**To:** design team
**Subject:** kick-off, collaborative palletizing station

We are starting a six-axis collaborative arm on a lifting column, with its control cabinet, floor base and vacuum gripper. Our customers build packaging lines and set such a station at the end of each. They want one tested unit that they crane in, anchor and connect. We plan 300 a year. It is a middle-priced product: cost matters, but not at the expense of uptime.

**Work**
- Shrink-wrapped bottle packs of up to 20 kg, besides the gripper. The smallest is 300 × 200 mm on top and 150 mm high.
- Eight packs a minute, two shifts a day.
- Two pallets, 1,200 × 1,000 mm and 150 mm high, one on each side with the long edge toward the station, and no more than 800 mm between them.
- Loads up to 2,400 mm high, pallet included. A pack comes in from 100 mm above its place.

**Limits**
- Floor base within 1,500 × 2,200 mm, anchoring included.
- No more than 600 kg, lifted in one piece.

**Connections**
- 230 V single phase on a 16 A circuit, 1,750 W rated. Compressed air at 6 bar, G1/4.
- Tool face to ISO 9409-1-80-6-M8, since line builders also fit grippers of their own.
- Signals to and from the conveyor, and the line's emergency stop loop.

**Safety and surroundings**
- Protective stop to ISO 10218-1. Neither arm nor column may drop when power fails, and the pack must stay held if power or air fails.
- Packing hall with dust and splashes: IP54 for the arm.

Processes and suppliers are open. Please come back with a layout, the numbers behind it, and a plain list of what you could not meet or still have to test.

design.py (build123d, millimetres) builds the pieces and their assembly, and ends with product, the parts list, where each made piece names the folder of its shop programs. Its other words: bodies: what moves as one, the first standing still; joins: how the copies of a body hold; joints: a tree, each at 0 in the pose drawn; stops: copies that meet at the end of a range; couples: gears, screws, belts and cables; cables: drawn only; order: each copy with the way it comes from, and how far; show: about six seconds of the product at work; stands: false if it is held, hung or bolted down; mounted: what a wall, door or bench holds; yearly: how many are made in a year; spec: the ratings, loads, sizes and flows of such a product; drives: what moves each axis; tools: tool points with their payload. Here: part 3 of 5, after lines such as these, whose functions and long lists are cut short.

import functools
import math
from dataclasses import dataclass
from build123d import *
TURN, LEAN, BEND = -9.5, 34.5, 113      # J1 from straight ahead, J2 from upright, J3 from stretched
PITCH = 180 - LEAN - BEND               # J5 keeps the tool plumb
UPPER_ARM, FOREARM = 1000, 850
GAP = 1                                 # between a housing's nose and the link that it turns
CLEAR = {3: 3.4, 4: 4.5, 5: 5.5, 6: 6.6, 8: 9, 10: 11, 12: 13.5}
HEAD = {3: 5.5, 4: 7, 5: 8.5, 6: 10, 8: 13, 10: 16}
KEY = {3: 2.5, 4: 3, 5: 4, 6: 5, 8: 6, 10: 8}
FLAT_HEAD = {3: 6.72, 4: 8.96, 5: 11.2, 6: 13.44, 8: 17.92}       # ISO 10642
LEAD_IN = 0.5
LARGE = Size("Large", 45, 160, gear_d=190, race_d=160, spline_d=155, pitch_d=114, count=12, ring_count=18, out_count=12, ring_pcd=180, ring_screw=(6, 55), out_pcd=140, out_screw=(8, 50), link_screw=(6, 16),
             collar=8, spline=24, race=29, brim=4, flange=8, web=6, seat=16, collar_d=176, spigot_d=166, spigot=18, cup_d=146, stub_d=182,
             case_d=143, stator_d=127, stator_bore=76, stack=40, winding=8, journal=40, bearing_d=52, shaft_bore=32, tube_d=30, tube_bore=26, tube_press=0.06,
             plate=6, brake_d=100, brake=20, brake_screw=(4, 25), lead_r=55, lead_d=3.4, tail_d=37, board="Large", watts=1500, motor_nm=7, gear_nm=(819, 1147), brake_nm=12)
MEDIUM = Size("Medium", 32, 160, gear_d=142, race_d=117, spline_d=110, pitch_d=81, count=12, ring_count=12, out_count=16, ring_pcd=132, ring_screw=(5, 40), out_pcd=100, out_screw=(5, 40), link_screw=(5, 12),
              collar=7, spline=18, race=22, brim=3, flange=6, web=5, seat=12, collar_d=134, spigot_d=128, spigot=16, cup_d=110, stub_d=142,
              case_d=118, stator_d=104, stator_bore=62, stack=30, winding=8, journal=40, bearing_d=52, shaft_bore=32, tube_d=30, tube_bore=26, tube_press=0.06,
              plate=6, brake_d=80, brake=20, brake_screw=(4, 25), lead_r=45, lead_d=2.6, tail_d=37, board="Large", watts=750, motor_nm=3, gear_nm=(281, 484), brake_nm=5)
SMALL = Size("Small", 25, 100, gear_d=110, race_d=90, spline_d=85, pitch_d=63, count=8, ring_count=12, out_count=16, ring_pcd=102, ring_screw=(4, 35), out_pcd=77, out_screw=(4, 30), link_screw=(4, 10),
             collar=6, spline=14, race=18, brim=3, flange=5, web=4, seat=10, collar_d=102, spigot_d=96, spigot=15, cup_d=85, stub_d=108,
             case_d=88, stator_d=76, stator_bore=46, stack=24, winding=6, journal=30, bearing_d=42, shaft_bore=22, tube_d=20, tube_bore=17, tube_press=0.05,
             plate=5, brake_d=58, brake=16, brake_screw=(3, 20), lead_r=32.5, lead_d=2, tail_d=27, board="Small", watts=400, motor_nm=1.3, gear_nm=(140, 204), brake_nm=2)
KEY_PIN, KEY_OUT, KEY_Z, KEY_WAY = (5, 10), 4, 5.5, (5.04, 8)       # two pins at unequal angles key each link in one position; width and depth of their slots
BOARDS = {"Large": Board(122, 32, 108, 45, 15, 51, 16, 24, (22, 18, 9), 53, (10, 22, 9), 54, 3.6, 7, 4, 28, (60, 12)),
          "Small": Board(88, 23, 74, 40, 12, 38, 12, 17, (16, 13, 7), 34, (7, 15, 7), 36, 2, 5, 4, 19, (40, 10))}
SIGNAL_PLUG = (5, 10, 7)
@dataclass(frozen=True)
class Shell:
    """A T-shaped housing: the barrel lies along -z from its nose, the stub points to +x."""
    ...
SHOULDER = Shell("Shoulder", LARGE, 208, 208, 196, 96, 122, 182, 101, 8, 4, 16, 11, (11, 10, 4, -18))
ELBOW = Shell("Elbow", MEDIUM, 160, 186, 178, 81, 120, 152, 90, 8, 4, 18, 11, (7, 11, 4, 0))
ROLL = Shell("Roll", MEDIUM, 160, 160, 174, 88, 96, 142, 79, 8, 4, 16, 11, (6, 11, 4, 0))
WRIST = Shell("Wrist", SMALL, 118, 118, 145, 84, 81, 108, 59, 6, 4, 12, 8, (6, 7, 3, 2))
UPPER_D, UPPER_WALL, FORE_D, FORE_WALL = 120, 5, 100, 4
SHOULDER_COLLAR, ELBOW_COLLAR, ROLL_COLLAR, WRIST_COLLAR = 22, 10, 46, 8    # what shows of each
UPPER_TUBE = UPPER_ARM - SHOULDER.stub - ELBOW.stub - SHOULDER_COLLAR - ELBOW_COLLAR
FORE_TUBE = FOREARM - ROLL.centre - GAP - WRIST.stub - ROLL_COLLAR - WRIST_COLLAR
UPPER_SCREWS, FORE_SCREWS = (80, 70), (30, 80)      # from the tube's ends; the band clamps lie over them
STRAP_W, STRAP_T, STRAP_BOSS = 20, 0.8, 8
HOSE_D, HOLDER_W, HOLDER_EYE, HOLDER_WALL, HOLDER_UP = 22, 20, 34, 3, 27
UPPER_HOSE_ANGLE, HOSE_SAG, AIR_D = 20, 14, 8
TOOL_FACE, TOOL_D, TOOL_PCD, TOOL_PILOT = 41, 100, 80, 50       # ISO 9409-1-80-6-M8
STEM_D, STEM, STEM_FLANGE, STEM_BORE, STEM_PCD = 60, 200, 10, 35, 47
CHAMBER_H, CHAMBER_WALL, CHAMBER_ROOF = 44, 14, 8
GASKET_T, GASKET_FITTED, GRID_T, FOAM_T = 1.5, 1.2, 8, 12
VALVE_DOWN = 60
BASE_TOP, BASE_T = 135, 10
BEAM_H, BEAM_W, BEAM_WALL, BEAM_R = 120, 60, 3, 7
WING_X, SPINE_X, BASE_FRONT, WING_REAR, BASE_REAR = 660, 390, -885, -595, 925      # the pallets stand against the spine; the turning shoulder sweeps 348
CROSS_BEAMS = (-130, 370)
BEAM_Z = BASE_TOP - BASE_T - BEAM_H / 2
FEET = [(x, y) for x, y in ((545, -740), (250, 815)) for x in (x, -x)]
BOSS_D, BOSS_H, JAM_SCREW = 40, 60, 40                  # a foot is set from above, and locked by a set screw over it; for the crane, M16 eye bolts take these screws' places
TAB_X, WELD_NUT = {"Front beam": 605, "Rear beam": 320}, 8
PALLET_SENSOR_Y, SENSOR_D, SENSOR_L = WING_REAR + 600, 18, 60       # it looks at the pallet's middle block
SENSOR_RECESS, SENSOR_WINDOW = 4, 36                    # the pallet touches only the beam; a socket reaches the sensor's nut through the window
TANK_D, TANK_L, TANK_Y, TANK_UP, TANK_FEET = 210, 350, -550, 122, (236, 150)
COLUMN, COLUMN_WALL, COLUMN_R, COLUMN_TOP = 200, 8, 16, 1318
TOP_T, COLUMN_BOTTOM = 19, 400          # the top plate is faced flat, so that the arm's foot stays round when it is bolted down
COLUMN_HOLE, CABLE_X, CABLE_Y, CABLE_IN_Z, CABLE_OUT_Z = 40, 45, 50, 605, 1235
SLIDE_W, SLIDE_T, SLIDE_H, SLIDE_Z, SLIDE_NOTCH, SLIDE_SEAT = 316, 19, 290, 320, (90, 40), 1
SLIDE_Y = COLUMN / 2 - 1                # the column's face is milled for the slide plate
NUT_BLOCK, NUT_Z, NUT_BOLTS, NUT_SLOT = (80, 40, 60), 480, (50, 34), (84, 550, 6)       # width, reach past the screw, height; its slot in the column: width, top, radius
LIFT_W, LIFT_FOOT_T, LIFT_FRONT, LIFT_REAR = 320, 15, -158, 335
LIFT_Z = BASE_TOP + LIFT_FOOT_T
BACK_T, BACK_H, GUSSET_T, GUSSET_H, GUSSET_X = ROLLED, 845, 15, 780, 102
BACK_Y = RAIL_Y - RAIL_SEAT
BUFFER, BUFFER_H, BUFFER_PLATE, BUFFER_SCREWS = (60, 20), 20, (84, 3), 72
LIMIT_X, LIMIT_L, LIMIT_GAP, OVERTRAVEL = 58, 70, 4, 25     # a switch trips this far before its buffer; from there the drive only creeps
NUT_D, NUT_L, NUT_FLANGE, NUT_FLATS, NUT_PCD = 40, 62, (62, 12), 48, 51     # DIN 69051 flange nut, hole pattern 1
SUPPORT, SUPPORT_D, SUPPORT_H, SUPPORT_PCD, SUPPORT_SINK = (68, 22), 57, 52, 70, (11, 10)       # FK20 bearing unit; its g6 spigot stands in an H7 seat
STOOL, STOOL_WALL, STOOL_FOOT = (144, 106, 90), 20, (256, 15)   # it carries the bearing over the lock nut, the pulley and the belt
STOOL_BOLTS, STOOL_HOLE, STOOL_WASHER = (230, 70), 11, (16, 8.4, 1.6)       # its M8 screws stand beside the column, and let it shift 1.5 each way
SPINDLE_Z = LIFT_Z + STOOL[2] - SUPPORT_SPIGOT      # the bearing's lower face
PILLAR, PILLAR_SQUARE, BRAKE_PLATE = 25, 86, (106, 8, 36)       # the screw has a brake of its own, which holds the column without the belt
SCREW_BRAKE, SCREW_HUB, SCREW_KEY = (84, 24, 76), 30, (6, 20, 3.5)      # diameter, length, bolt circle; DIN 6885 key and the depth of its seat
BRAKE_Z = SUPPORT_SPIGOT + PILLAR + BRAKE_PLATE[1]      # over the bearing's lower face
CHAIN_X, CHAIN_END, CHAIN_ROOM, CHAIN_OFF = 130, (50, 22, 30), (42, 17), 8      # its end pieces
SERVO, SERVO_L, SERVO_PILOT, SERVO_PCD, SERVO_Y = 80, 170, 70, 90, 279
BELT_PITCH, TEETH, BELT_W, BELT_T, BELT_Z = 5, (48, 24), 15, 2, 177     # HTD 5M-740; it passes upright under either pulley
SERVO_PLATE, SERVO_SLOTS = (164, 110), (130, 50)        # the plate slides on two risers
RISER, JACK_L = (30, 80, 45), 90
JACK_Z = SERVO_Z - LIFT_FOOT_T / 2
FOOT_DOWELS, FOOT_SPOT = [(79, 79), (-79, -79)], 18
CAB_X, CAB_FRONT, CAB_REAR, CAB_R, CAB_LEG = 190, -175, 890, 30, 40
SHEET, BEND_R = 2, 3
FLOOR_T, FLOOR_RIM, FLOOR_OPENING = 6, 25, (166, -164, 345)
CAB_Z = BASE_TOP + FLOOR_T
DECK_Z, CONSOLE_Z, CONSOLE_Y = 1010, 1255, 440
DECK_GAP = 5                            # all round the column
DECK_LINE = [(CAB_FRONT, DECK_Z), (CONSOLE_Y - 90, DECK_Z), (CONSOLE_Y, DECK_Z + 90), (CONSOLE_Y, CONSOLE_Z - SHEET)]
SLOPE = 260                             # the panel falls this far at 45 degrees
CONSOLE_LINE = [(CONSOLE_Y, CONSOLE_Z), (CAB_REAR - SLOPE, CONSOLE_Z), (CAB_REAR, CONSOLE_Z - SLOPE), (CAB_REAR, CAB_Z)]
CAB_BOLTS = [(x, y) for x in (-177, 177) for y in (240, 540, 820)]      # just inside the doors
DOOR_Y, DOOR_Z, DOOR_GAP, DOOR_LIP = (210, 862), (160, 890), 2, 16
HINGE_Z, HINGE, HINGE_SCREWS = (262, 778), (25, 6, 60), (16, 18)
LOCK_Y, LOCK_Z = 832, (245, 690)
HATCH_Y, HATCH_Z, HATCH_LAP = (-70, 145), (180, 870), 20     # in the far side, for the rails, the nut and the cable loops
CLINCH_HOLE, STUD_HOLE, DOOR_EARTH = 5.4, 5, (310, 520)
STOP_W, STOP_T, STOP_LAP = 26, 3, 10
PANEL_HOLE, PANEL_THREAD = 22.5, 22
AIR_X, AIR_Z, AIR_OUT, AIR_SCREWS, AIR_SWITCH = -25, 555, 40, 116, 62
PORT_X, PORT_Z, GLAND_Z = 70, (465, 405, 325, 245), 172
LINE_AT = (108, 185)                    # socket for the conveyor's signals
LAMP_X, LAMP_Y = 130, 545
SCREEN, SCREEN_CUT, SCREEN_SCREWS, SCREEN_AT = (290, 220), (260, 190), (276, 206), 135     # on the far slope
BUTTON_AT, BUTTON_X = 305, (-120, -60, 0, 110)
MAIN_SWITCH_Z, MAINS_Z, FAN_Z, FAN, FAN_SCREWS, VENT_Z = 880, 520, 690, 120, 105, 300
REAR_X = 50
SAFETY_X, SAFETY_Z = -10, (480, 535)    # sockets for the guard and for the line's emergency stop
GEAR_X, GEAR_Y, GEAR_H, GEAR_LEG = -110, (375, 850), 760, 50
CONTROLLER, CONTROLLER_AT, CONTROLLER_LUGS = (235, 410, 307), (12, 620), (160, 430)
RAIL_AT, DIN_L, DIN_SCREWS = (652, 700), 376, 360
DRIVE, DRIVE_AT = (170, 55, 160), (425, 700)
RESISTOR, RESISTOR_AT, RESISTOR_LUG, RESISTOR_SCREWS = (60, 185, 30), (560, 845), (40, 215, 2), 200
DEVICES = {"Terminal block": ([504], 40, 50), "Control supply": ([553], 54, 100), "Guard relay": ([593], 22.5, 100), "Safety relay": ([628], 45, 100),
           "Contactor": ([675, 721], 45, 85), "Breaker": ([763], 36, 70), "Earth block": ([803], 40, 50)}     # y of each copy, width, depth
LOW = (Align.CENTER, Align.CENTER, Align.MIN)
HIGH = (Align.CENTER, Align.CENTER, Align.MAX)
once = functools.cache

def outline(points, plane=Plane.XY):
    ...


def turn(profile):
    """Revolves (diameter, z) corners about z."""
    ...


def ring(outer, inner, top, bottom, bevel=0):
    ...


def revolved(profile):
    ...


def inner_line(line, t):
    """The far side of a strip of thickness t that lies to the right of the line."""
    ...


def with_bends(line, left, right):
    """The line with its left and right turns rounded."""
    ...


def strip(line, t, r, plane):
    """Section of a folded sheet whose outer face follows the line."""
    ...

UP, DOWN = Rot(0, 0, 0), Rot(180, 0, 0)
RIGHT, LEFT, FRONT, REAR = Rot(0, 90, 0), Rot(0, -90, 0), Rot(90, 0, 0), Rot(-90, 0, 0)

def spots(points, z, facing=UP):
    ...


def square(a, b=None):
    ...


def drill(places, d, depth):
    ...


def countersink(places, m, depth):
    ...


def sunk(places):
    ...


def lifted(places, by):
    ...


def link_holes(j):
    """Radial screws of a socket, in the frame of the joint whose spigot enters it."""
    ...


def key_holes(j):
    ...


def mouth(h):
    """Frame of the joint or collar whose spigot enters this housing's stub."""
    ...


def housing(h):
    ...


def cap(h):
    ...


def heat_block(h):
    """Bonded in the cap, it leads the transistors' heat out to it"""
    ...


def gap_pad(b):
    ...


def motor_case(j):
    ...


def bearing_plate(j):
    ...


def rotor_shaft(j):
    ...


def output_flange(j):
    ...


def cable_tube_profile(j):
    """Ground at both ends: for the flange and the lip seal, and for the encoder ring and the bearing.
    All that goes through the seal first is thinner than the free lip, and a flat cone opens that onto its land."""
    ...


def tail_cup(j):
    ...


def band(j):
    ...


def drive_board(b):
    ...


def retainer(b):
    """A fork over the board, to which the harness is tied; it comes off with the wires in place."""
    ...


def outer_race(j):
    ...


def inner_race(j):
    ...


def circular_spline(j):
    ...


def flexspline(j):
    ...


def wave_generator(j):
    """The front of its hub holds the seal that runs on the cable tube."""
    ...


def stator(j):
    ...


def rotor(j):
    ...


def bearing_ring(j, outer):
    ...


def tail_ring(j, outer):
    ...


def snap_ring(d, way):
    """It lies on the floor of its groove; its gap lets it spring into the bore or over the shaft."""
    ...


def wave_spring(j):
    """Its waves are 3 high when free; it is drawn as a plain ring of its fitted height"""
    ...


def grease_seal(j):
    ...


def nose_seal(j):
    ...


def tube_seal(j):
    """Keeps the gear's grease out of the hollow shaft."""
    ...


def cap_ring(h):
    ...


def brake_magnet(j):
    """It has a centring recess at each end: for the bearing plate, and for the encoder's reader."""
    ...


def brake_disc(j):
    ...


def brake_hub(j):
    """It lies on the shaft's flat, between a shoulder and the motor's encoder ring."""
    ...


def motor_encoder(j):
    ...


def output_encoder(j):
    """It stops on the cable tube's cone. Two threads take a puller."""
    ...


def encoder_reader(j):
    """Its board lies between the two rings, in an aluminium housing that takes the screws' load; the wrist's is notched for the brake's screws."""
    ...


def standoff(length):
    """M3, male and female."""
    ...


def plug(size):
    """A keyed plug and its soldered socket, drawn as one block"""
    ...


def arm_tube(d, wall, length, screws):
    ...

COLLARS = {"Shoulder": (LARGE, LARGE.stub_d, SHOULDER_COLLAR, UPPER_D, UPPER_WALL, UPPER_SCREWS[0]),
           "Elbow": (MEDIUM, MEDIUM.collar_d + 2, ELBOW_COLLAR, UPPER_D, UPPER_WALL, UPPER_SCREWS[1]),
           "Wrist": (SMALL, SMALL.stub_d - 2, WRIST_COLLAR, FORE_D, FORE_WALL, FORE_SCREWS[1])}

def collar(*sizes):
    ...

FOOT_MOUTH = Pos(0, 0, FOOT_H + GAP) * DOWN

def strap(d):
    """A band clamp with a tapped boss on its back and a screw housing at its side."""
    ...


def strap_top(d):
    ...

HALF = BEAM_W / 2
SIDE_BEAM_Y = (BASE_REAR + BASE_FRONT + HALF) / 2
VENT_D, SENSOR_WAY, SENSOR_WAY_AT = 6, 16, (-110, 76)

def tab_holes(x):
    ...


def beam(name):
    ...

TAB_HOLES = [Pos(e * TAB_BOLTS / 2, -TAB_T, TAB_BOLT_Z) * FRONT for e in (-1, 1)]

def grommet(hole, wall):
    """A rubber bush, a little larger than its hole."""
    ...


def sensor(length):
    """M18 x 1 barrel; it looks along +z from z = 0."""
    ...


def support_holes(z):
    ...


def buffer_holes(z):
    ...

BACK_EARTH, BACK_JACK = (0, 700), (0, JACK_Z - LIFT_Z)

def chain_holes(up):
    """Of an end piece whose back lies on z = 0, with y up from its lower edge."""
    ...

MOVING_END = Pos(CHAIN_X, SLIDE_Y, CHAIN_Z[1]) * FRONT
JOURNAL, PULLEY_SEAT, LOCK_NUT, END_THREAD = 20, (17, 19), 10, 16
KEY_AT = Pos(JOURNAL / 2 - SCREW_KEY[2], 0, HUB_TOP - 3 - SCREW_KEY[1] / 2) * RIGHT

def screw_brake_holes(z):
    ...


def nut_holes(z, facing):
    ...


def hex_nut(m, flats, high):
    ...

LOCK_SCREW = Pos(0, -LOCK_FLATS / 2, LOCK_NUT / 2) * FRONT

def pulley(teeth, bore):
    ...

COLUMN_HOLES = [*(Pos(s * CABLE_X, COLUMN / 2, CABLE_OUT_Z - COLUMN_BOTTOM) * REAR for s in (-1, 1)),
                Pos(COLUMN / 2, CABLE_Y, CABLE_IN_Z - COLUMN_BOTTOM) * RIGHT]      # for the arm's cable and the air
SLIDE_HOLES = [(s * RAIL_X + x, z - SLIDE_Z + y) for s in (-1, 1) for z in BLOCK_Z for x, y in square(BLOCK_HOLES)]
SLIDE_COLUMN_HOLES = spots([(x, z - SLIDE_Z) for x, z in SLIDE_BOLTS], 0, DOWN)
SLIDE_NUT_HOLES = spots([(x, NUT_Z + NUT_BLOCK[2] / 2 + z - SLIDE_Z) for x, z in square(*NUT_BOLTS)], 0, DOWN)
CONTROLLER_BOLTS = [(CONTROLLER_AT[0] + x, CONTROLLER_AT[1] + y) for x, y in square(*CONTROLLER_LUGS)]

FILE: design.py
@once
def make_cabinet_floor():
    x, (open_x, open_front, open_rear) = CAB_X + FLOOR_RIM, FLOOR_OPENING
    front, rear = CAB_FRONT - FLOOR_RIM, CAB_REAR + FLOOR_RIM
    with BuildPart() as floor:
        extrude(outline([(-x, front, CAB_R + FLOOR_RIM), (x, front, CAB_R + FLOOR_RIM), (x, rear, 10), (-x, rear, 10)]), amount=FLOOR_T)
        extrude(outline([(-open_x, open_front, 8), (open_x, open_front, 8), (open_x, open_rear, 8), (-open_x, open_rear, 8)]), amount=FLOOR_T, mode=Mode.SUBTRACT)
        drill(spots(CAB_BOLTS, FLOOR_T), CLEAR[8], FLOOR_T)
        drill(spots(CONTROLLER_BOLTS, FLOOR_T), 5, FLOOR_T)
    return floor.part


HINGE_Y = DOOR_Y[0] - DOOR_GAP / 2
SIDE_FRONT = CAB_FRONT + CAB_R + CAB_LEG


def hinge_holes(way):
    """(y, z) of the hinges' screws: way is 1 in the door and -1 in the side."""
    return [(HINGE_Y + way * HINGE_SCREWS[0], z + s * HINGE_SCREWS[1]) for z in HINGE_Z for s in (-1, 1)]


HATCH_SCREWS = [(y, HATCH_Z[0] + 20 + k * (HATCH_Z[1] - HATCH_Z[0] - 40) / 2) for y in (HATCH_Y[0] - HATCH_LAP / 2, HATCH_Y[1] + HATCH_LAP / 2) for k in range(3)]


def hatch_outline(grow):
    (y0, y1), (z0, z1) = HATCH_Y, HATCH_Z
    return outline([(y0 - grow, z0 - grow, 6), (y1 + grow, z0 - grow, 6), (y1 + grow, z1 + grow, 6), (y0 - grow, z1 + grow, 6)])


@once
def make_hatch():
    with BuildPart() as cover:
        extrude(hatch_outline(HATCH_LAP), amount=SHEET)
        drill(spots(HATCH_SCREWS, SHEET), 5, SHEET)
    return cover.part


def side_holes(hatch):
    return spots(hinge_holes(-1) + HATCH_SCREWS * hatch, SHEET)


def side_panel(hatch=False):
    """Lying flat, with the cabinet's y and z as its x and y."""
    deck, console = (with_bends(inner_line(line, SHEET), BEND_R + SHEET, BEND_R) for line in (DECK_LINE, CONSOLE_LINE))
    (y0, y1), (z0, z1), g = DOOR_Y, DOOR_Z, DOOR_GAP
    with BuildPart() as side:
        extrude(outline([(SIDE_FRONT, CAB_Z), *console[:0:-1], *deck[:0:-1], (SIDE_FRONT, DECK_Z - SHEET)]), amount=SHEET)
        extrude(outline([(y0 - g, z0 - g, 2), (y1 + g, z0 - g, 2), (y1 + g, z1 + g, 2), (y0 - g, z1 + g, 2)]), amount=SHEET, mode=Mode.SUBTRACT)
        if hatch:
            extrude(hatch_outline(0), amount=SHEET, mode=Mode.SUBTRACT)
        drill(side_holes(hatch), CLINCH_HOLE, SHEET)
    return side.part


FRONT_LINE = [(CAB_X, SIDE_FRONT), (CAB_X, CAB_FRONT), (-CAB_X, CAB_FRONT), (-CAB_X, SIDE_FRONT)]
FRONT_PORTS = [Pos(PORT_X, CAB_FRONT, z) * FRONT for z in (*PORT_Z, GLAND_Z)]
LINE_SOCKET = Pos(LINE_AT[0], CAB_FRONT, LINE_AT[1]) * FRONT
AIR_HOLES = [Pos(AIR_X + s * AIR_SCREWS / 2, CAB_FRONT, AIR_Z + 22) * FRONT for s in (-1, 1)]


@once
def make_front_panel():
    with BuildPart() as front:
        extrude(strip(FRONT_LINE, SHEET, CAB_R - SHEET, Plane.XY.offset(CAB_Z)), amount=DECK_Z - SHEET - CAB_Z, dir=(0, 0, 1))
        drill([*FRONT_PORTS, LINE_SOCKET], PANEL_HOLE, SHEET)
        drill(AIR_HOLES, CLINCH_HOLE, SHEET)
    return front.part


@once
def make_deck():
    with BuildPart() as deck:
        extrude(strip(DECK_LINE, SHEET, BEND_R, Plane.YZ), amount=CAB_X, both=True)
        fillet(deck.edges().filter_by(Axis.Z).group_by(Axis.Y)[0], CAB_R)
        with BuildSketch(Plane.XY.offset(DECK_Z)):
            RectangleRounded(COLUMN + 2 * DECK_GAP, COLUMN + 2 * DECK_GAP, COLUMN_R + DECK_GAP)
        extrude(amount=-SHEET, mode=Mode.SUBTRACT)
    return deck.part


PANEL = Pos(0, CAB_REAR - SLOPE, CONSOLE_Z) * Rot(-45, 0, 0)       # the operator's slope, y down it
LAMPS = spots([(s * LAMP_X, LAMP_Y) for s in (-1, 1)], CONSOLE_Z)
BUTTONS = [PANEL * Pos(x, BUTTON_AT, 0) for x in BUTTON_X]
SCREEN_HOLES = [PANEL * Pos(x, SCREEN_AT + y, 0) for x, y in square(*SCREEN_SCREWS)]
MAIN_SWITCH, MAINS, FAN_AT, VENT_AT = (Pos(REAR_X, CAB_REAR, z) * REAR for z in (MAIN_SWITCH_Z, MAINS_Z, FAN_Z, VENT_Z))
SAFETY_SOCKETS = [Pos(SAFETY_X, CAB_REAR, z) * REAR for z in SAFETY_Z]
FAN_HOLES = [FAN_AT * Pos(x, y, 0) for x, y in square(FAN_SCREWS)]


@once
def make_console():
    """Roof of the raised part, the operator's slope and the rear wall."""
    with BuildPart() as console:
        extrude(strip(CONSOLE_LINE, SHEET, BEND_R, Plane.YZ), amount=CAB_X, both=True)
        drill([*LAMPS, *BUTTONS, *SAFETY_SOCKETS, MAIN_SWITCH, MAINS], PANEL_HOLE, SHEET + 0.5)
        with BuildSketch(Plane(PANEL * Pos(0, SCREEN_AT, 0))):
            RectangleRounded(*SCREEN_CUT, 2)
        extrude(amount=SHEET + 1, both=True, mode=Mode.SUBTRACT)
        with BuildSketch(Plane(FAN_AT), Plane(VENT_AT)):
            with GridLocations(0, 11, 1, 9):
                SlotOverall(90, 7)
        extrude(amount=SHEET + 1, both=True, mode=Mode.SUBTRACT)
        drill(SCREEN_HOLES, CLINCH_HOLE, SHEET + 0.5)
        drill(FAN_HOLES, CLEAR[4], SHEET + 0.5)
    return console.part


DOOR_LINE = [(CAB_X - DOOR_LIP, DOOR_Z[1]), (CAB_X, DOOR_Z[1]), (CAB_X, DOOR_Z[0]), (CAB_X - DOOR_LIP, DOOR_Z[0])]


def wall_holes(side, points):
    return [Pos(side * CAB_X, y, z) * Rot(0, side * 90, 0) for y, z in points]


def door_earth(side):
    """On the door's inner face, with x up."""
    return Location(Plane((side * (CAB_X - SHEET), *DOOR_EARTH), x_dir=(0, 0, 1), z_dir=(-side, 0, 0)))


def door(side):
    with BuildPart() as leaf:
        extrude(strip(DOOR_LINE, SHEET, BEND_R, Plane.XZ.offset(-DOOR_Y[0])), amount=DOOR_Y[1] - DOOR_Y[0], dir=(0, 1, 0))
        drill(wall_holes(1, hinge_holes(1)), CLINCH_HOLE, SHEET)
        drill(wall_holes(1, [DOOR_EARTH]), STUD_HOLE, SHEET)
        drill([Pos(CAB_X, LOCK_Y, z) * RIGHT for z in LOCK_Z], PANEL_HOLE, SHEET)
        if side < 0:
            mirror(about=Plane.YZ, mode=Mode.REPLACE)
    return leaf.part


@once
def make_door_stop():
    with BuildPart() as stop:
        with BuildSketch():
            RectangleRounded(STOP_W, DOOR_Z[1] - DOOR_Z[0] - 30, 2)
        extrude(amount=STOP_T)
    return stop.part

GEAR_LINE = [(GEAR_X - GEAR_LEG, GEAR_Y[1]), (GEAR_X, GEAR_Y[1]), (GEAR_X, GEAR_Y[0]), (GEAR_X - GEAR_LEG, GEAR_Y[0])]
DIN_AT, DRIVE_PLACE, RESISTOR_FACE = (Pos(GEAR_X, y, z) * RIGHT for y, z in (RAIL_AT, DRIVE_AT, RESISTOR_AT))
DIN_HOLES = [DIN_AT * Pos(0, s * DIN_SCREWS / 2, 0) for s in (-1, 1)]
DRIVE_HOLES = [DRIVE_PLACE * Pos(s * (DRIVE[0] / 2 + 8), 0, 0) for s in (-1, 1)]
RESISTOR_HOLES = [RESISTOR_FACE * Pos(0, s * RESISTOR_SCREWS / 2, 0) for s in (-1, 1)]
RESISTOR_PLACE, *RESISTOR_SEATS = (p * Pos(0, 0, -SHEET) * DOWN for p in (RESISTOR_FACE, *RESISTOR_HOLES))      # on the plate's back, above the switchgear
EARTH_AT, LUG_T, LUG_L, WASHER_T = Pos(GEAR_X, 820, MAINS_Z) * RIGHT, 1, 20, 1


@once
def make_gear_plate():
    """Carries the switchgear"""
    with BuildPart() as plate:
        extrude(strip(GEAR_LINE, SHEET, BEND_R, Plane.XY.offset(CAB_Z)), amount=GEAR_H, dir=(0, 0, 1))
        drill(DIN_HOLES + DRIVE_HOLES + RESISTOR_HOLES, CLINCH_HOLE, SHEET)
        drill([EARTH_AT], STUD_HOLE, SHEET)
    return plate.part


@once
def make_earth_lug():
    """Its barrel points along x."""
    with BuildPart() as lug:
        Cylinder(5.5, LUG_T, align=LOW)
        Box(LUG_L, 7, LUG_T, align=(Align.MIN, Align.CENTER, Align.MIN))
        with Locations(Pos(LUG_L - 10, 0, 3.7) * RIGHT):
            Cylinder(3.5, 10, align=LOW)
        drill([Pos(0, 0, LUG_T)], 5.3, LUG_T)
    return lug.part


@once
def make_lock_washer():
    return revolved(ring(10, 5.3, WASHER_T, 0))


# ---------------------------------------------------------------- bought fittings of the cabinet; z = 0 is the panel's face
def hinge_leaf(way):
    """The pin lies along y; way is -1 for the leaf on the cabinet and 1 for that on the door."""
    wide, thick, long = HINGE
    with BuildPart() as leaf:
        with Locations((way * wide / 2, 0, 0)):
            Box(wide, long, thick, align=LOW)
        with Locations(Pos(0, 0, thick) * FRONT):
            Cylinder(thick + 0.2, long, mode=Mode.SUBTRACT)
            Cylinder(thick - 0.2, long if way < 0 else long / 3 - 0.2)
        with Locations(*[(way * thick * 0.7, y, 0.5) for y in ((-long / 3, long / 3) if way < 0 else (0,))]):
            Box(thick, long / 3 - 0.2, thick - 0.5, align=LOW)
        with Locations(Pos(0, 0, thick) * FRONT):
            if way < 0:
                Cylinder(thick, long / 3, mode=Mode.SUBTRACT)
                Cylinder(2.5, long)
            else:
                Cylinder(2.55, long, mode=Mode.SUBTRACT)
        countersink(spots([(way * HINGE_SCREWS[0], s * HINGE_SCREWS[1]) for s in (-1, 1)], thick), 4, thick)
    return leaf.part


def fitting(head, tail):
    """A head on the panel and an M22 x 1.5 barrel through it."""
    return revolved([*head, (head[-1][0], 0), (PANEL_THREAD, 0), (PANEL_THREAD, -tail, -1), (0, -tail)])


SOCKET_H, SOCKET_TAIL, SOCKET_THREAD = 10, 14, (12, 7)      # M12 x 1 coupling, IEC 61076-2-101
FITTINGS = {"Lamp": ([(0, 22), (50, 22, 16), (50, 4), (54, 4)], 25), "Button": ([(0, 10), (22, 10, 1), (22, 8), (29, 8, 1)], 40),
            "Stop button": ([(0, 34), (40, 34, 8), (40, 22), (24, 22), (24, 10), (30, 10), (30, 1), (60, 1)], 45),
            "Main switch": ([(0, 30), (16, 30, 2), (20, 14), (48, 14, 3), (48, 4), (64, 4)], 40),
            "Bulkhead": ([(0, 18), (15, 18, 1), (15, 7), (28, 7, -1)], 18), "Gland": ([(0, 24), (25, 24, 6), (25, 6), (29, 6, -1)], 12),
            "Line socket": ([(0, 3), (17, 3), (17, SOCKET_H), (21, SOCKET_H, -LEAD_IN), (21, 3), (30, 3, -1)], SOCKET_TAIL),
            "Safety socket": ([(0, 2), (SOCKET_THREAD[0], 2), (SOCKET_THREAD[0], SOCKET_H), (17, SOCKET_H, -LEAD_IN), (17, 4), (28, 4, -1)], SOCKET_TAIL)}
LOCK_DEEP, CAM_T, CAM_REACH, CAM_PLAY = 16, 3, 32, 0.6


@once
def make_bridging_plug():
    """Closes both channels of a safety socket for the works test; on the line, the guard's or the stop loop's cable takes its place"""
    d, deep = SOCKET_THREAD
    return revolved([(0, 30), (15, 30, 2), (15, 0), (d, 0), (d, -deep, -LEAD_IN), (0, -deep)])


@once
def make_lock_barrel():
    return revolved([(14.1, 4), (28, 4, -1.5), (28, 0), (PANEL_THREAD, 0), (PANEL_THREAD, -LOCK_DEEP), (12.1, -LOCK_DEEP), (12.1, -2), (14.1, -2)])


@once
def make_lock_spindle():
    with BuildPart() as spindle:
        turn([(0, 4), (14, 4), (14, -1.9), (12, -1.9), (12, -LOCK_DEEP - 0.1), (0, -LOCK_DEEP - 0.1)])
        with Locations((0, 0, -LOCK_DEEP)):
            Box(8, 8, CAM_T, align=HIGH)
        with Locations((0, 0, 4)):
            Box(2.5, 14, 3, align=HIGH, mode=Mode.SUBTRACT)
        drill([Pos(0, 0, -LOCK_DEEP - CAM_T) * DOWN], 5, 9)
    return spindle.part


@once
def make_lock_cam():
    with BuildPart() as cam:
        with Locations((0, CAM_REACH / 2 - 4.5, -LOCK_DEEP - 0.1)):
            Box(18, CAM_REACH + 9, CAM_T, align=HIGH)
        with Locations((0, CAM_REACH - 4, -SHEET - STOP_T - CAM_PLAY)):
            Box(18, 8, LOCK_DEEP - STOP_T - CAM_PLAY, align=HIGH)
        chamfer(cam.edges().filter_by(Axis.Y).group_by(Axis.Z)[-1], 2, 5)      # draws the door shut
        Box(8.1, 8.1, 2 * LOCK_DEEP, align=HIGH, mode=Mode.SUBTRACT)
    return cam.part


@once
def make_air_unit():
    """Shut-off valve, filter-regulator with its gauge, lubricator and pressure switch on one bracket; y is up."""
    with BuildPart() as unit:
        with Locations((0, 10, 0)):
            Box(AIR_SCREWS + 14, 40, 2, align=LOW)
        with Locations((0, 0, AIR_OUT)):
            Box(10, 30, AIR_OUT - 1, align=HIGH)
            with Locations((-25, 0, 0), (25, 0, 0)):
                Box(44, 44, 44)
            with Locations(RIGHT):
                Cylinder(9, 170)
        add(revolved([(0, 85), (34, 85, 3), (36, 42), (42, 40), (42, 20), (0, 20)]).moved(Pos(-25, 0, AIR_OUT) * REAR))
        add(revolved([(0, 38), (14, 38, 4), (18, 20), (0, 20)]).moved(Pos(25, 0, AIR_OUT) * REAR))
        add(revolved([(0, -20), (40, -20), (38, -115, 10), (14, -115), (14, -138), (0, -138)]).moved(Pos(-25, 0, AIR_OUT) * REAR))
        add(revolved([(0, -20), (40, -20), (38, -112, 10), (0, -112)]).moved(Pos(25, 0, AIR_OUT) * REAR))
        add(revolved([(0, 20), (14, 20), (14, 28), (40, 28), (40, 44, 2), (0, 44)]).moved(Pos(-25, 0, AIR_OUT)))
        with Locations((-66, 0, AIR_OUT)):
            Box(26, 24, 26)
            Cylinder(5, 22, align=LOW)
            with Locations((0, 0, 20)):
                Box(34, 10, 10, align=LOW)
        with Locations((AIR_SWITCH, -10, AIR_OUT)):
            Box(22, 44, 22)
        drill(spots([(s * AIR_SCREWS / 2, 22) for s in (-1, 1)], 2), CLEAR[4], 2)
    return unit.part


BEZEL, SCREEN_DEEP, FAN_DEEP = 6, 36, 38


@once
def make_touchscreen():
    with BuildPart() as screen:
        with BuildSketch():
            RectangleRounded(*SCREEN, 6)
        extrude(amount=BEZEL)
        Box(SCREEN_CUT[0] - 2, SCREEN_CUT[1] - 2, SCREEN_DEEP, align=HIGH)
        with Locations((0, 0, BEZEL)):
            Box(222, 160, 1, align=HIGH, mode=Mode.SUBTRACT)
        drill(spots(square(*SCREEN_SCREWS), BEZEL), CLEAR[4], BEZEL)
    return screen.part


@once
def make_fan():
    with BuildPart() as fan:
        with BuildSketch():
            RectangleRounded(FAN, FAN, 6)
            Circle(FAN / 2 - 3, mode=Mode.SUBTRACT)
            Circle(24)
            with PolarLocations(40, 7):
                Rectangle(40, 12, rotation=20)
        extrude(amount=-FAN_DEEP)
        drill(spots(square(FAN_SCREWS), 0), 4, 12)
    return fan.part


@once
def make_controller():
    with BuildPart() as box:
        Box(*CONTROLLER, align=LOW)
        fillet(box.edges().filter_by(Axis.Z), 6)
        Box(CONTROLLER_LUGS[0] + 30, CONTROLLER_LUGS[1] + 20, 3, align=LOW)
        drill(spots(square(*CONTROLLER_LUGS), 3), CLEAR[5], 3)
    return box.part


@once
def make_lift_drive():
    with BuildPart() as box:
        Box(*DRIVE, align=LOW)
        Box(DRIVE[0] + 30, DRIVE[1], 4, align=LOW)
        drill(spots([(s * (DRIVE[0] / 2 + 8), 0) for s in (-1, 1)], 4), CLEAR[4], 4)
    return box.part


@once
def make_braking_resistor():
    """Takes what the lift's servo gives back on the way down"""
    with BuildPart() as resistor:
        Box(*RESISTOR, align=LOW)
        Box(*RESISTOR_LUG, align=LOW)
        drill(spots([(0, s * RESISTOR_SCREWS / 2) for s in (-1, 1)], RESISTOR_LUG[2]), CLEAR[4], RESISTOR_LUG[2])
    return resistor.part


DIN_H, DEVICE_H = 7.5, 90


@once
def make_din_rail():
    """EN 60715 top-hat rail, 35 x 7.5."""
    right = [(13.5, 0), (13.5, DIN_H - 1), (17.5, DIN_H - 1), (17.5, DIN_H), (12.5, DIN_H), (12.5, 1)]
    with BuildPart() as rail:
        extrude(outline(right + [(-x, z) for x, z in right[::-1]], Plane.XZ), amount=DIN_L / 2, both=True)
        drill(spots([(0, s * DIN_SCREWS / 2) for s in (-1, 1)], 1), CLEAR[4], 1)
    return rail.part


def device(name):
    """A module whose sprung foot clips round the rail's lips."""
    _, wide, deep = DEVICES[name]
    right = [(17.5, DIN_H), (17.5, DIN_H - 1), (17, DIN_H - 1), (17.6, 3), (DEVICE_H / 2, 3), (DEVICE_H / 2, deep - 16), (22, deep - 16), (22, deep)]
    with BuildPart() as module:
        extrude(outline(right + [(-x, z) for x, z in right[::-1]], Plane.XZ), amount=wide / 2, both=True)
    return module.part


# ---------------------------------------------------------------- standard parts
def key_socket(m, top, flats):
    with BuildSketch(Plane.XY.offset(top)) as socket:
        RegularPolygon(flats / 2, 6, major_radius=False)
    extrude(socket.sketch, amount=-0.45 * m, mode=Mode.SUBTRACT)


@once
def screw(kind, m, length):
    """ISO 4762 cap, ISO 10642 countersunk, ISO 7380 button, ISO 4026 set screw and ISO 4017 hexagon head."""
    shank = [(m, -length, -0.1 * m), (0, -length)]
    with BuildPart() as part:
        if kind == "ISO4762":
            turn([(0, m), (HEAD[m], m, -0.1 * m), (HEAD[m], 0), (m, 0), *shank])
            key_socket(m, m, KEY[m])
        elif kind == "ISO10642":
            turn([(0, 0), (FLAT_HEAD[m], 0), (m, (m - FLAT_HEAD[m]) / 2), *shank])
            key_socket(m, 0, 0.62 * m)
        elif kind == "ISO7380":
            turn([(0, 0.55 * m), (0.8 * m, 0.55 * m), (1.5 * m, 0.35 * m), (1.9 * m, 0.08 * m), (1.9 * m, 0), (m, 0), *shank])
            key_socket(m, 0.55 * m, 0.62 * m)
        elif kind == "ISO4026":
            turn([(0, 0), (m, 0), *shank])
            key_socket(m, 0, m / 2)
        else:
            turn([(0, 0), (m, 0), *shank])
            with BuildSketch():
                RegularPolygon(0.8 * m, 6, major_radius=False)
            extrude(amount=0.64 * m)
    return part.part


@once
def make_clinch_nut():
    return revolved([(4, 2), (7.9, 2), (7.9, 0), (CLINCH_HOLE, 0), (CLINCH_HOLE, -0.9), (4, -0.9)])


@once
def make_earth_stud():
    """Self-clinching, M5 x 12; its head lies flush."""
    return revolved([(0, 0), (5, 0), (5, 12, -0.6), (0, 12)])


@once
def dowel(d, length):
    """ISO 2338."""
    return revolved([(0, 0), (d, 0, -d / 10), (d, length, -d / 10), (0, length)])


def make_dowel():
    return dowel(8, 20)


def make_key_pin():
    return dowel(*KEY_PIN)


# ---------------------------------------------------------------- the pieces that come in several sizes
def make_shoulder_housing():
    return housing(SHOULDER)


def make_shoulder_cap():
    return cap(SHOULDER)


def make_shoulder_cap_ring():
    return cap_ring(SHOULDER)


def make_shoulder_heat_block():
    return heat_block(SHOULDER)


def make_elbow_housing():
    return housing(ELBOW)


def make_elbow_cap():
    return cap(ELBOW)


def make_elbow_cap_ring():
    return cap_ring(ELBOW)


def make_elbow_heat_block():
    return heat_block(ELBOW)


def make_roll_housing():
    return housing(ROLL)


def make_roll_cap():
    return cap(ROLL)


def make_roll_cap_ring():
    return cap_ring(ROLL)


def make_roll_heat_block():
    return heat_block(ROLL)


def make_wrist_housing():
    return housing(WRIST)


def make_wrist_cap():
    return cap(WRIST)


def make_wrist_cap_ring():
    return cap_ring(WRIST)


def make_wrist_heat_block():
    return heat_block(WRIST)


def make_large_motor_case():
    return motor_case(LARGE)


def make_large_bearing_plate():
    return bearing_plate(LARGE)


def make_large_rotor_shaft():
    return rotor_shaft(LARGE)


def make_large_output_flange():
    return output_flange(LARGE)


def make_large_band():
    return band(LARGE)


def make_large_flexspline():
    return flexspline(LARGE)


def make_large_outer_race():
    return outer_race(LARGE)


def make_large_inner_race():
    return inner_race(LARGE)


def make_large_circular_spline():
    return circular_spline(LARGE)


def make_large_wave_generator():
    return wave_generator(LARGE)


def make_large_stator():
    return stator(LARGE)


def make_large_rotor():
    return rotor(LARGE)


def make_large_brake_magnet():
    return brake_magnet(LARGE)


def make_large_brake_disc():
    return brake_disc(LARGE)


def make_large_nose_seal():
    return nose_seal(LARGE)


def make_large_brake_hub():
    return brake_hub(LARGE)


def make_large_cable_tube():
    return revolved(cable_tube_profile(LARGE))


def make_medium_motor_case():
    return motor_case(MEDIUM)


def make_medium_bearing_plate():
    return bearing_plate(MEDIUM)


def make_medium_rotor_shaft():
    return rotor_shaft(MEDIUM)


def make_medium_output_flange():
    return output_flange(MEDIUM)


def make_medium_band():
    return band(MEDIUM)


def make_medium_flexspline():
    return flexspline(MEDIUM)


def make_medium_outer_race():
    return outer_race(MEDIUM)


def make_medium_inner_race():
    return inner_race(MEDIUM)


def make_medium_circular_spline():
    return circular_spline(MEDIUM)


def make_medium_wave_generator():
    return wave_generator(MEDIUM)


def make_medium_stator():
    return stator(MEDIUM)


def make_medium_rotor():
    return rotor(MEDIUM)


def make_medium_brake_magnet():
    return brake_magnet(MEDIUM)


def make_medium_brake_disc():
    return brake_disc(MEDIUM)


def make_medium_nose_seal():
    return nose_seal(MEDIUM)


def make_medium_brake_hub():
    return brake_hub(MEDIUM)


def make_medium_cable_tube():
    return revolved(cable_tube_profile(MEDIUM))


def make_small_motor_case():
    return motor_case(SMALL)


def make_small_bearing_plate():
    return bearing_plate(SMALL)


def make_small_rotor_shaft():
    return rotor_shaft(SMALL)


def make_small_output_flange():
    return output_flange(SMALL)


def make_small_band():
    return band(SMALL)


def make_small_flexspline():
    return flexspline(SMALL)


def make_small_outer_race():
    return outer_race(SMALL)


def make_small_inner_race():
    return inner_race(SMALL)


def make_small_circular_spline():
    return circular_spline(SMALL)


def make_small_wave_generator():
    return wave_generator(SMALL)


def make_small_stator():
    return stator(SMALL)


def make_small_rotor():
    return rotor(SMALL)


def make_small_brake_magnet():
    return brake_magnet(SMALL)


def make_small_brake_disc():
    return brake_disc(SMALL)


def make_small_nose_seal():
    return nose_seal(SMALL)


def make_small_brake_hub():
    return brake_hub(SMALL)


def make_small_cable_tube():
    return revolved(cable_tube_profile(SMALL))


def make_large_drive_board():
    return drive_board(BOARDS["Large"])


def make_roll_drive_board():
    """The large board, with the wrist's fuse at its outlet."""
    return drive_board(BOARDS["Large"])


def make_large_gap_pad():
    return gap_pad(BOARDS["Large"])


def make_large_cable_retainer():
    return retainer(BOARDS["Large"])


def make_large_bearing_outer_ring():
    return bearing_ring(LARGE, True)


def make_large_bearing_inner_ring():
    return bearing_ring(LARGE, False)


def make_large_long_standoff():
    return standoff(BOARDS["Large"].post)


def make_large_short_standoff():
    return standoff(BOARDS["Large"].spacer)


def make_large_bus_plug():
    return plug(BOARDS["Large"].bus_plug)


def make_large_motor_plug():
    return plug(BOARDS["Large"].motor_plug)


def make_large_wave_spring():
    return wave_spring(LARGE)


def make_large_grease_seal():
    return grease_seal(LARGE)


def make_large_motor_encoder():
    return motor_encoder(LARGE)


def make_large_output_encoder():
    return output_encoder(LARGE)


def make_large_encoder_reader():
    return encoder_reader(LARGE)


def make_large_tube_seal():
    return tube_seal(LARGE)


def make_large_tail_cup():
    return tail_cup(LARGE)


def make_large_tail_outer_ring():
    return tail_ring(LARGE, True)


def make_large_tail_inner_ring():
    return tail_ring(LARGE, False)


def make_large_bore_ring():
    return snap_ring(LARGE.bearing_d, 1)


def make_large_shaft_ring():
    return snap_ring(LARGE.journal, -1)


def make_small_drive_board():
    return drive_board(BOARDS["Small"])


def make_small_gap_pad():
    return gap_pad(BOARDS["Small"])


def make_small_cable_retainer():
    return retainer(BOARDS["Small"])


def make_small_bearing_outer_ring():
    return bearing_ring(SMALL, True)


def make_small_bearing_inner_ring():
    return bearing_ring(SMALL, False)


def make_small_long_standoff():
    return standoff(BOARDS["Small"].post)


def make_small_short_standoff():
    return standoff(BOARDS["Small"].spacer)


def make_small_bus_plug():
    return plug(BOARDS["Small"].bus_plug)


def make_small_motor_plug():
    return plug(BOARDS["Small"].motor_plug)


def make_small_wave_spring():
    return wave_spring(SMALL)


def make_small_grease_seal():
    return grease_seal(SMALL)


def make_small_motor_encoder():
    return motor_encoder(SMALL)


def make_small_output_encoder():
    return output_encoder(SMALL)


def make_small_encoder_reader():
    return encoder_reader(SMALL)


def make_small_tube_seal():
    return tube_seal(SMALL)


def make_small_tail_cup():
    return tail_cup(SMALL)


def make_small_tail_outer_ring():
    return tail_ring(SMALL, True)


def make_small_tail_inner_ring():
    return tail_ring(SMALL, False)


def make_small_bore_ring():
    return snap_ring(SMALL.bearing_d, 1)


def make_small_shaft_ring():
    return snap_ring(SMALL.journal, -1)


def make_signal_plug():
    return plug(SIGNAL_PLUG)


def make_shoulder_collar():
    return collar(*COLLARS["Shoulder"])


def make_elbow_collar():
    return collar(*COLLARS["Elbow"])


def make_wrist_collar():
    return collar(*COLLARS["Wrist"])


def make_upper_tube():
    return arm_tube(UPPER_D, UPPER_WALL, UPPER_TUBE, UPPER_SCREWS)


def make_forearm_tube():
    return arm_tube(FORE_D, FORE_WALL, FORE_TUBE, FORE_SCREWS)


def make_upper_band_clamp():
    return strap(UPPER_D)


def make_forearm_band_clamp():
    return strap(FORE_D)


def make_stem_band_clamp():
    return strap(STEM_D)


def make_right_door():
    return door(1)


def make_left_door():
    return door(-1)


def make_frame_leaf():
    return hinge_leaf(-1)


def make_door_leaf():
    return hinge_leaf(1)


def make_screw_pulley():
    return pulley(TEETH[0], PULLEY_SEAT[0])


def make_motor_pulley():
    return pulley(TEETH[1], PULLEY_SEAT[1])


def make_weld_nut():
    return hex_nut(10, 17, WELD_NUT)


def make_floor_grommet():
    return grommet(SENSOR_WAY, LIFT_FOOT_T + BASE_T)


def make_column_grommet():
    return grommet(COLUMN_HOLE, COLUMN_WALL)


def make_earth_nut():
    return hex_nut(5, 8, 4.7)


def make_pallet_sensor():
    return sensor(SENSOR_L)


def make_limit_sensor():
    return sensor(LIMIT_L)


def make_sensor_nut():
    return hex_nut(SENSOR_D, 24, 4)


def make_side_panel():
    return side_panel()


def make_hatch_side():
    return side_panel(hatch=True)


def make_jack_nut():
    return hex_nut(10, 16, 8.4)


def make_stool_washer():
    return revolved(ring(*STOOL_WASHER, 0))


def make_panel_nut():
    return hex_nut(PANEL_THREAD, 27, 5)


def make_front_beam():
    return beam("Front beam")


def make_wing_end():
    return beam("Wing end")


def make_wing_beam():
    return beam("Wing beam")


def make_side_beam():
    return beam("Side beam")


def make_rear_beam():
    return beam("Rear beam")


def make_cross_beam():
    return beam("Cross beam")


def make_lamp():
    return fitting(*FITTINGS["Lamp"])


def make_button():
    return fitting(*FITTINGS["Button"])


def make_stop_button():
    return fitting(*FITTINGS["Stop button"])


def make_main_switch():
    return fitting(*FITTINGS["Main switch"])


def make_bulkhead():
    return fitting(*FITTINGS["Bulkhead"])


def make_gland():
    return fitting(*FITTINGS["Gland"])


def make_line_socket():
    return fitting(*FITTINGS["Line socket"])


def make_safety_socket():
    return fitting(*FITTINGS["Safety socket"])


def make_terminal_block():
    return device("Terminal block")


def make_control_supply():
    return device("Control supply")


def make_guard_relay():
    return device("Guard relay")


def make_safety_relay():
    return device("Safety relay")


def make_contactor():
    return device("Contactor")


def make_earth_block():
    return device("Earth block")


def make_breaker():
    return device("Breaker")


# ---------------------------------------------------------------- where the joints stand
@dataclass(frozen=True)
class Axle:
    """One joint in the arm: the frame and body of its housing, and those of its output."""
    name: str
    shell: Shell
    case: Location
    case_body: str
    out: Location
    out_body: str


def spin(angle):
    return Rot(0, 0, angle)


out1 = Pos(0, 0, COLUMN_TOP) * FOOT_MOUTH
J1 = Axle("J1", SHOULDER, out1 * spin(-TURN), "turret", out1, "column")
out2 = J1.case * mouth(SHOULDER)
J2 = Axle("J2", SHOULDER, out2 * spin(180 - LEAN), "upper arm", out2, "turret")
case3 = J2.case * Pos(UPPER_ARM, 0, ELBOW.centre - SHOULDER.centre) * spin(180)
J3 = Axle("J3", ELBOW, case3, "upper arm", case3 * spin(180 - BEND), "elbow")
case4 = J3.out * mouth(ROLL).inverse()
J4 = Axle("J4", ROLL, case4, "elbow", case4, "forearm")
case5 = J4.out * Pos(0, 0, FOREARM - ROLL.centre) * RIGHT * Pos(0, 0, WRIST.centre)
J5 = Axle("J5", WRIST, case5, "forearm", case5 * spin(180 + PITCH), "wrist")
case6 = J5.out * mouth(WRIST).inverse()
J6 = Axle("J6", WRIST, case6, "wrist", case6 * spin(TURN), "tool")
AXLES = [J1, J2, J3, J4, J5, J6]

UPPER_AT = J2.case * mouth(SHOULDER) * Pos(0, 0, GAP - SHOULDER_COLLAR) * DOWN      # z runs along the tube, x toward the column
FORE_AT = J4.out * Pos(0, 0, GAP + ROLL_COLLAR)
STEM_AT = J6.out * Pos(0, 0, TOOL_FACE)
PAD_AT = STEM_AT * Pos(0, 0, STEM)
GRID_AT = PAD_AT * Pos(0, 0, CHAMBER_H + GASKET_FITTED)
UPPER_STRAPS = [UPPER_AT * Pos(0, 0, z) * spin(-90 - UPPER_HOSE_ANGLE) for z in (UPPER_SCREWS[0], UPPER_TUBE - UPPER_SCREWS[1])]
FORE_STRAPS = [FORE_AT * Pos(0, 0, z) * spin(90) for z in (FORE_SCREWS[0], FORE_TUBE - FORE_SCREWS[1])]


def eyes(straps, d):
    """Where the hose runs: in the two holders, and sagging between them."""
    first, last = (s * Pos(d / 2 + STRAP_BOSS + HOLDER_UP, 0, 0) for s in straps)
    return [first, first * Pos(-HOSE_SAG, 0, (last.position - first.position).length / 2), last]


UPPER_EYES, FORE_EYES = eyes(UPPER_STRAPS, UPPER_D), eyes(FORE_STRAPS, FORE_D)
STEM_STRAP = STEM_AT * Pos(0, 0, VALVE_DOWN) * spin(-80)
VALVE_AT = STEM_STRAP * strap_top(STEM_D)
BACK_AT = Pos(0, BACK_Y + BACK_T, LIFT_Z) * FRONT
SLIDE_AT = Pos(0, SLIDE_Y + SLIDE_T, SLIDE_Z) * FRONT
LIFT_EARTH = BACK_AT * Pos(*BACK_EARTH) * DOWN * spin(-90)
TANK_AT = Pos(0, TANK_Y, BASE_TOP)
SIDEWAYS = Location(Plane.YZ)

# ---------------------------------------------------------------- the copies, their bodies and joins, in the order of assembly
PLACES, BODIES, JOINS = {}, {"frame": []}, []
HEADS = {"ISO4762": "Cap screw", "ISO10642": "Flat screw", "ISO7380": "Button screw", "ISO4017": "Bolt", "ISO4026": "Set screw"}
SCREWS = {}
Z, X, Y = (0, 0, 1), (1, 0, 0), (0, 1, 0)


def point(frame, x=0, y=0, z=0):
    return (frame * Pos(x, y, z)).position


def numbers(vector, digits=5):
    return [round(v, digits) + 0.0 for v in vector]


def along(frame, sign=1):
    return numbers((point(frame, z=sign) - frame.position))


def back(way):
    return [-v for v in way]


def place(piece, body, *where):
    """Notes the copies of a piece, and gives their names."""
    first = len(PLACES.setdefault(piece, []))
    PLACES[piece] += where
    names = [f"{piece}-{first + k + 1}" for k in range(len(where))]
    BODIES.setdefault(body, []).extend(names)
    return names


def join(how, names, *hosts):
    JOINS.extend([name, host, how] for name in names for host in hosts)
    return names


def put(names, way, travel):
    return {"put": names, "from": list(way), "travel": travel}


def group(name, steps, way, travel):
    return [{"group": name, "steps": steps}, put(["@" + name], way, travel)]


def each(piece, body, where, travel, sign=1):
    """Copies that come in along their own z; those that come the same way share a step."""
    ways = {}
    for name, frame in zip(place(piece, body, *where), where):
        ways.setdefault(tuple(along(frame, sign)), []).append(name)
    return [put(names, way, travel) for way, names in ways.items()]


def fasten(kind, m, length, body, where):
    """Screws go in with medium threadlocker."""
    name = f"{HEADS[kind]} M{m}x{length}"
    SCREWS[name] = (kind, m, length)
    return each(name, body, where, length + 2)


def by_way(steps, *moves):
    """The same steps, for copies that come a longer way."""
    return [{"put": step["put"], "path": [[v * step["travel"] for v in step["from"]], *map(list, moves)]} for step in steps]


def on(frame, places):
    return [frame * p for p in places]


def link_screws(j, body, frame):
    """The radial screws of one interface and the band that seals them; it is closed, and is stretched on"""
    steps = fasten("ISO10642", *j.link_screw, body, sunk(on(frame, link_holes(j))))
    return steps + [{"put": place(f"{j.name} band", body, frame), "in_place": "opened"}]


def key_pins(j, body, frame, host):
    steps = each("Key pin", body, lifted(on(frame, key_holes(j)), KEY_OUT - KEY_PIN[1]), KEY_PIN[1])
    join("press", [name for step in steps for name in step["put"]], host)
    return steps


def grommets(size, body, where, host):
    steps = each(f"{size} grommet", body, where, 20)
    join("press", [name for step in steps for name in step["put"]], host)
    return steps


def weld_nuts(frame, x, host):
    """The nuts of the anchor tabs' bolts go in through the beam's open ends."""
    steps = []
    for hole in tab_holes(x):
        nut = join("weld", place("Weld nut", "frame", frame * hole * Pos(0, 0, -BEAM_WALL) * DOWN), host)
        steps += by_way([put(nut, along(frame * hole, -1), 15)], numbers(point(frame, math.copysign(150, hole.position.X)) - frame.position))
    return steps

def lay_base():
    plate = place("Base plate", "frame", Pos(0, 0, BASE_TOP - BASE_T))
    over, mid = Rot(0, 180, 0), Pos(0, 0, BEAM_Z)
    wing_y, wing_x = (BASE_FRONT + WING_REAR) / 2, (WING_X - HALF + SPINE_X) / 2
    beams = {"Front beam": [Pos(0, BASE_FRONT + HALF)], "Side beam": [Pos(SPINE_X - HALF, SIDE_BEAM_Y) * spin(90), Pos(HALF - SPINE_X, SIDE_BEAM_Y) * spin(-90) * over],
             "Rear beam": [Pos(0, BASE_REAR - HALF) * spin(180)], "Cross beam": [Pos(0, y) for y in CROSS_BEAMS],
             "Wing end": [Pos(s * (WING_X - HALF), wing_y) * spin(s * 90) for s in (1, -1)],
             "Wing beam": [Pos(wing_x, WING_REAR - HALF) * spin(180), Pos(-wing_x, WING_REAR - HALF) * spin(180) * over]}
    steps = [{"put": plate}, put(join("weld", place("Foot boss", "frame", *spots(FEET, BASE_TOP - BASE_T - BOSS_H)), *plate), back(Z), 70)]
    for name, where in beams.items():       # MIG fillets to the plate
        copies = join("weld", place(name, "frame", *on(mid, where)), *plate)
        if name in TAB_X:
            steps += group(name.lower(), [{"put": copies}, *weld_nuts(mid * where[0], TAB_X[name], *copies)], back(Z), 130)
        else:
            steps.append(put(copies, back(Z), 130))
    join("weld", ["Wing end-1", "Wing end-2", "Side beam-1", "Side beam-2"], "Front beam-1")
    join("weld", ["Side beam-1", "Side beam-2"], "Rear beam-1")
    steps += each("Levelling foot", "frame", spots(FEET, 0), 60, -1) + fasten("ISO4026", 16, JAM_SCREW, "frame", spots(FEET, BASE_TOP))
    steps += each("Pallet sensor", "frame", [Pos(s * (SPINE_X - SENSOR_RECESS), PALLET_SENSOR_Y, BEAM_Z) * Rot(0, s * 90, 0) for s in (1, -1)], SENSOR_L + 10)
    steps += each("Sensor nut", "frame", [Pos(s * (SPINE_X - BEAM_W + BEAM_WALL), PALLET_SENSOR_Y, BEAM_Z) * Rot(0, s * 90, 0) for s in (1, -1)], BEAM_W)
    tabs = [Pos(s * TAB_X["Front beam"], BASE_FRONT) for s in (1, -1)] + [Pos(s * TAB_X["Rear beam"], BASE_REAR) * spin(180) for s in (1, -1)]
    steps += [put(place("Anchor tab", "frame", *tabs[:2]), back(Y), 20), put(place("Anchor tab", "frame", *tabs[2:]), Y, 20)]
    steps += fasten("ISO4017", 10, 20, "frame", [tab * hole for tab in tabs for hole in TAB_HOLES])
    return [{"group": "base", "steps": steps}, {"put": ["@base"]}]


def lay_buffers(frames):
    return each("Buffer", "frame", frames, 20) + fasten("ISO4762", 5, 12, "frame", [frame * p for frame in frames for p in buffer_holes(BUFFER_PLATE[1])])


def lay_chain_end(part, body, frame):
    return each(f"Energy chain {part} part", body, [frame], 20) + fasten("ISO7380", 5, 16, body, on(frame, chain_holes(CHAIN_OFF - 3)))


def lay_spindle():
    """Built on its stool at the bench: the bearing is tightened in its seat before the brake covers it, the screw goes in through both, and the lock nut is torqued and locked before the pulley goes on.
    The stool's own screws are tightened last, from above, with the column run down and before the chain is hung."""
    seat, top = Pos(0, 0, SPINDLE_Z), LIFT_Z + STOOL[2]
    brake = seat * Pos(0, 0, BRAKE_Z) * DOWN
    forward = spin(-90)         # the pulley's set screw faces the stool's open front
    steps = [{"put": place("Bearing stool", "frame", Pos(0, 0, LIFT_Z))}, put(place("Support housing", "frame", seat) + place("Support ring", "lift screw", seat), Z, 40),
             *fasten("ISO4762", 6, 25, "frame", on(seat, support_holes(SUPPORT_H - SUPPORT_SINK[1]))),
             *each("Pillar", "frame", spots(square(PILLAR_SQUARE), top), 20), put(place("Brake plate", "frame", Pos(0, 0, top + PILLAR)), Z, 20),
             *fasten("ISO4762", 6, 20, "frame", spots(square(PILLAR_SQUARE), SPINDLE_Z + BRAKE_Z)),
             put(place("Screw brake magnet", "frame", brake) + place("Screw brake disc", "lift screw", forward * brake) + place("Screw brake hub", "lift screw", forward * brake), Z, 30),
             *fasten("ISO4762", 4, 30, "frame", on(brake, screw_brake_holes(-SCREW_BRAKE[1])))]
    spindle, nut = place("Ball screw", "lift screw", forward * seat), seat * Pos(0, 0, -LOCK_NUT)
    key = join("press", place("Screw key", "lift screw", forward * seat * KEY_AT), *spindle)
    steps += group("spindle", [{"put": spindle + place("Ball nut", "column", Pos(0, 0, NUT_Z))}, put(key, back(Y), 10)], Z, 150)
    steps += [put(place("Lock nut", "lift screw", nut), back(Z), 65), *fasten("ISO4026", 5, 5, "lift screw", [nut * LOCK_SCREW]), *lay_pulley("Screw pulley", "lift screw", forward, PULLEY_SEAT[0])]
    feet = spots(square(*STOOL_BOLTS), LIFT_Z + STOOL_FOOT[1])
    return group("stool", steps, Z, 60) + each("Stool washer", "frame", feet, 10) + fasten("ISO4762", 8, 30, "frame", lifted(feet, STOOL_WASHER[2]))


def lay_jack():
    """It runs through the back plate, and its tip bears on the servo's plate."""
    bolt, = fasten("ISO4017", 10, JACK_L, "frame", [Pos(0, SERVO_Y - SERVO_PLATE[1] / 2 - JACK_L, JACK_Z) * FRONT])
    return group("jack screw", [{"put": bolt["put"]}, put(place("Jack nut", "frame", BACK_AT * Pos(*BACK_JACK, BACK_T)), Y, JACK_L)], back(Y), JACK_L)


def lay_column():
    tube = place("Column tube", "column", Pos(0, 0, COLUMN_BOTTOM))
    top = join("weld", place("Top plate", "column", Pos(0, 0, COLUMN_TOP - TOP_T)), *tube)
    dowels = join("press", place("Dowel", "column", *spots(FOOT_DOWELS, COLUMN_TOP - 10)), *top)
    slide = [{"put": place("Slide plate", "column", SLIDE_AT)}, put(place("Nut block", "column", Pos(0, 0, NUT_Z)), back(Y), 20), *fasten("ISO4762", 10, 40, "column", on(SLIDE_AT, SLIDE_NUT_HOLES))]
    steps = [{"put": tube}, put(top, Z, 30), put(dowels, Z, 20), *grommets("Column", "column", on(Pos(0, 0, COLUMN_BOTTOM), COLUMN_HOLES), *tube), *group("slide", slide, Y, 160),
             *fasten("ISO10642", 8, 30, "column", sunk(on(SLIDE_AT, SLIDE_COLUMN_HOLES))), *lay_chain_end("moving", "column", MOVING_END)]
    steps = group("column", steps, Z, 700) + fasten("ISO4762", 6, 25, "column", on(SLIDE_AT, spots(SLIDE_HOLES, SLIDE_T)))
    for s in (1, -1):
        steps += by_way(fasten("ISO4762", 6, 25, "column", [p for p in nut_holes(NUT_Z - NUT_FLANGE[1], DOWN) if s * p.position.X > 0]), (0, 0, COLUMN_BOTTOM - NUT_Z), (0, -250, 0))
    return steps
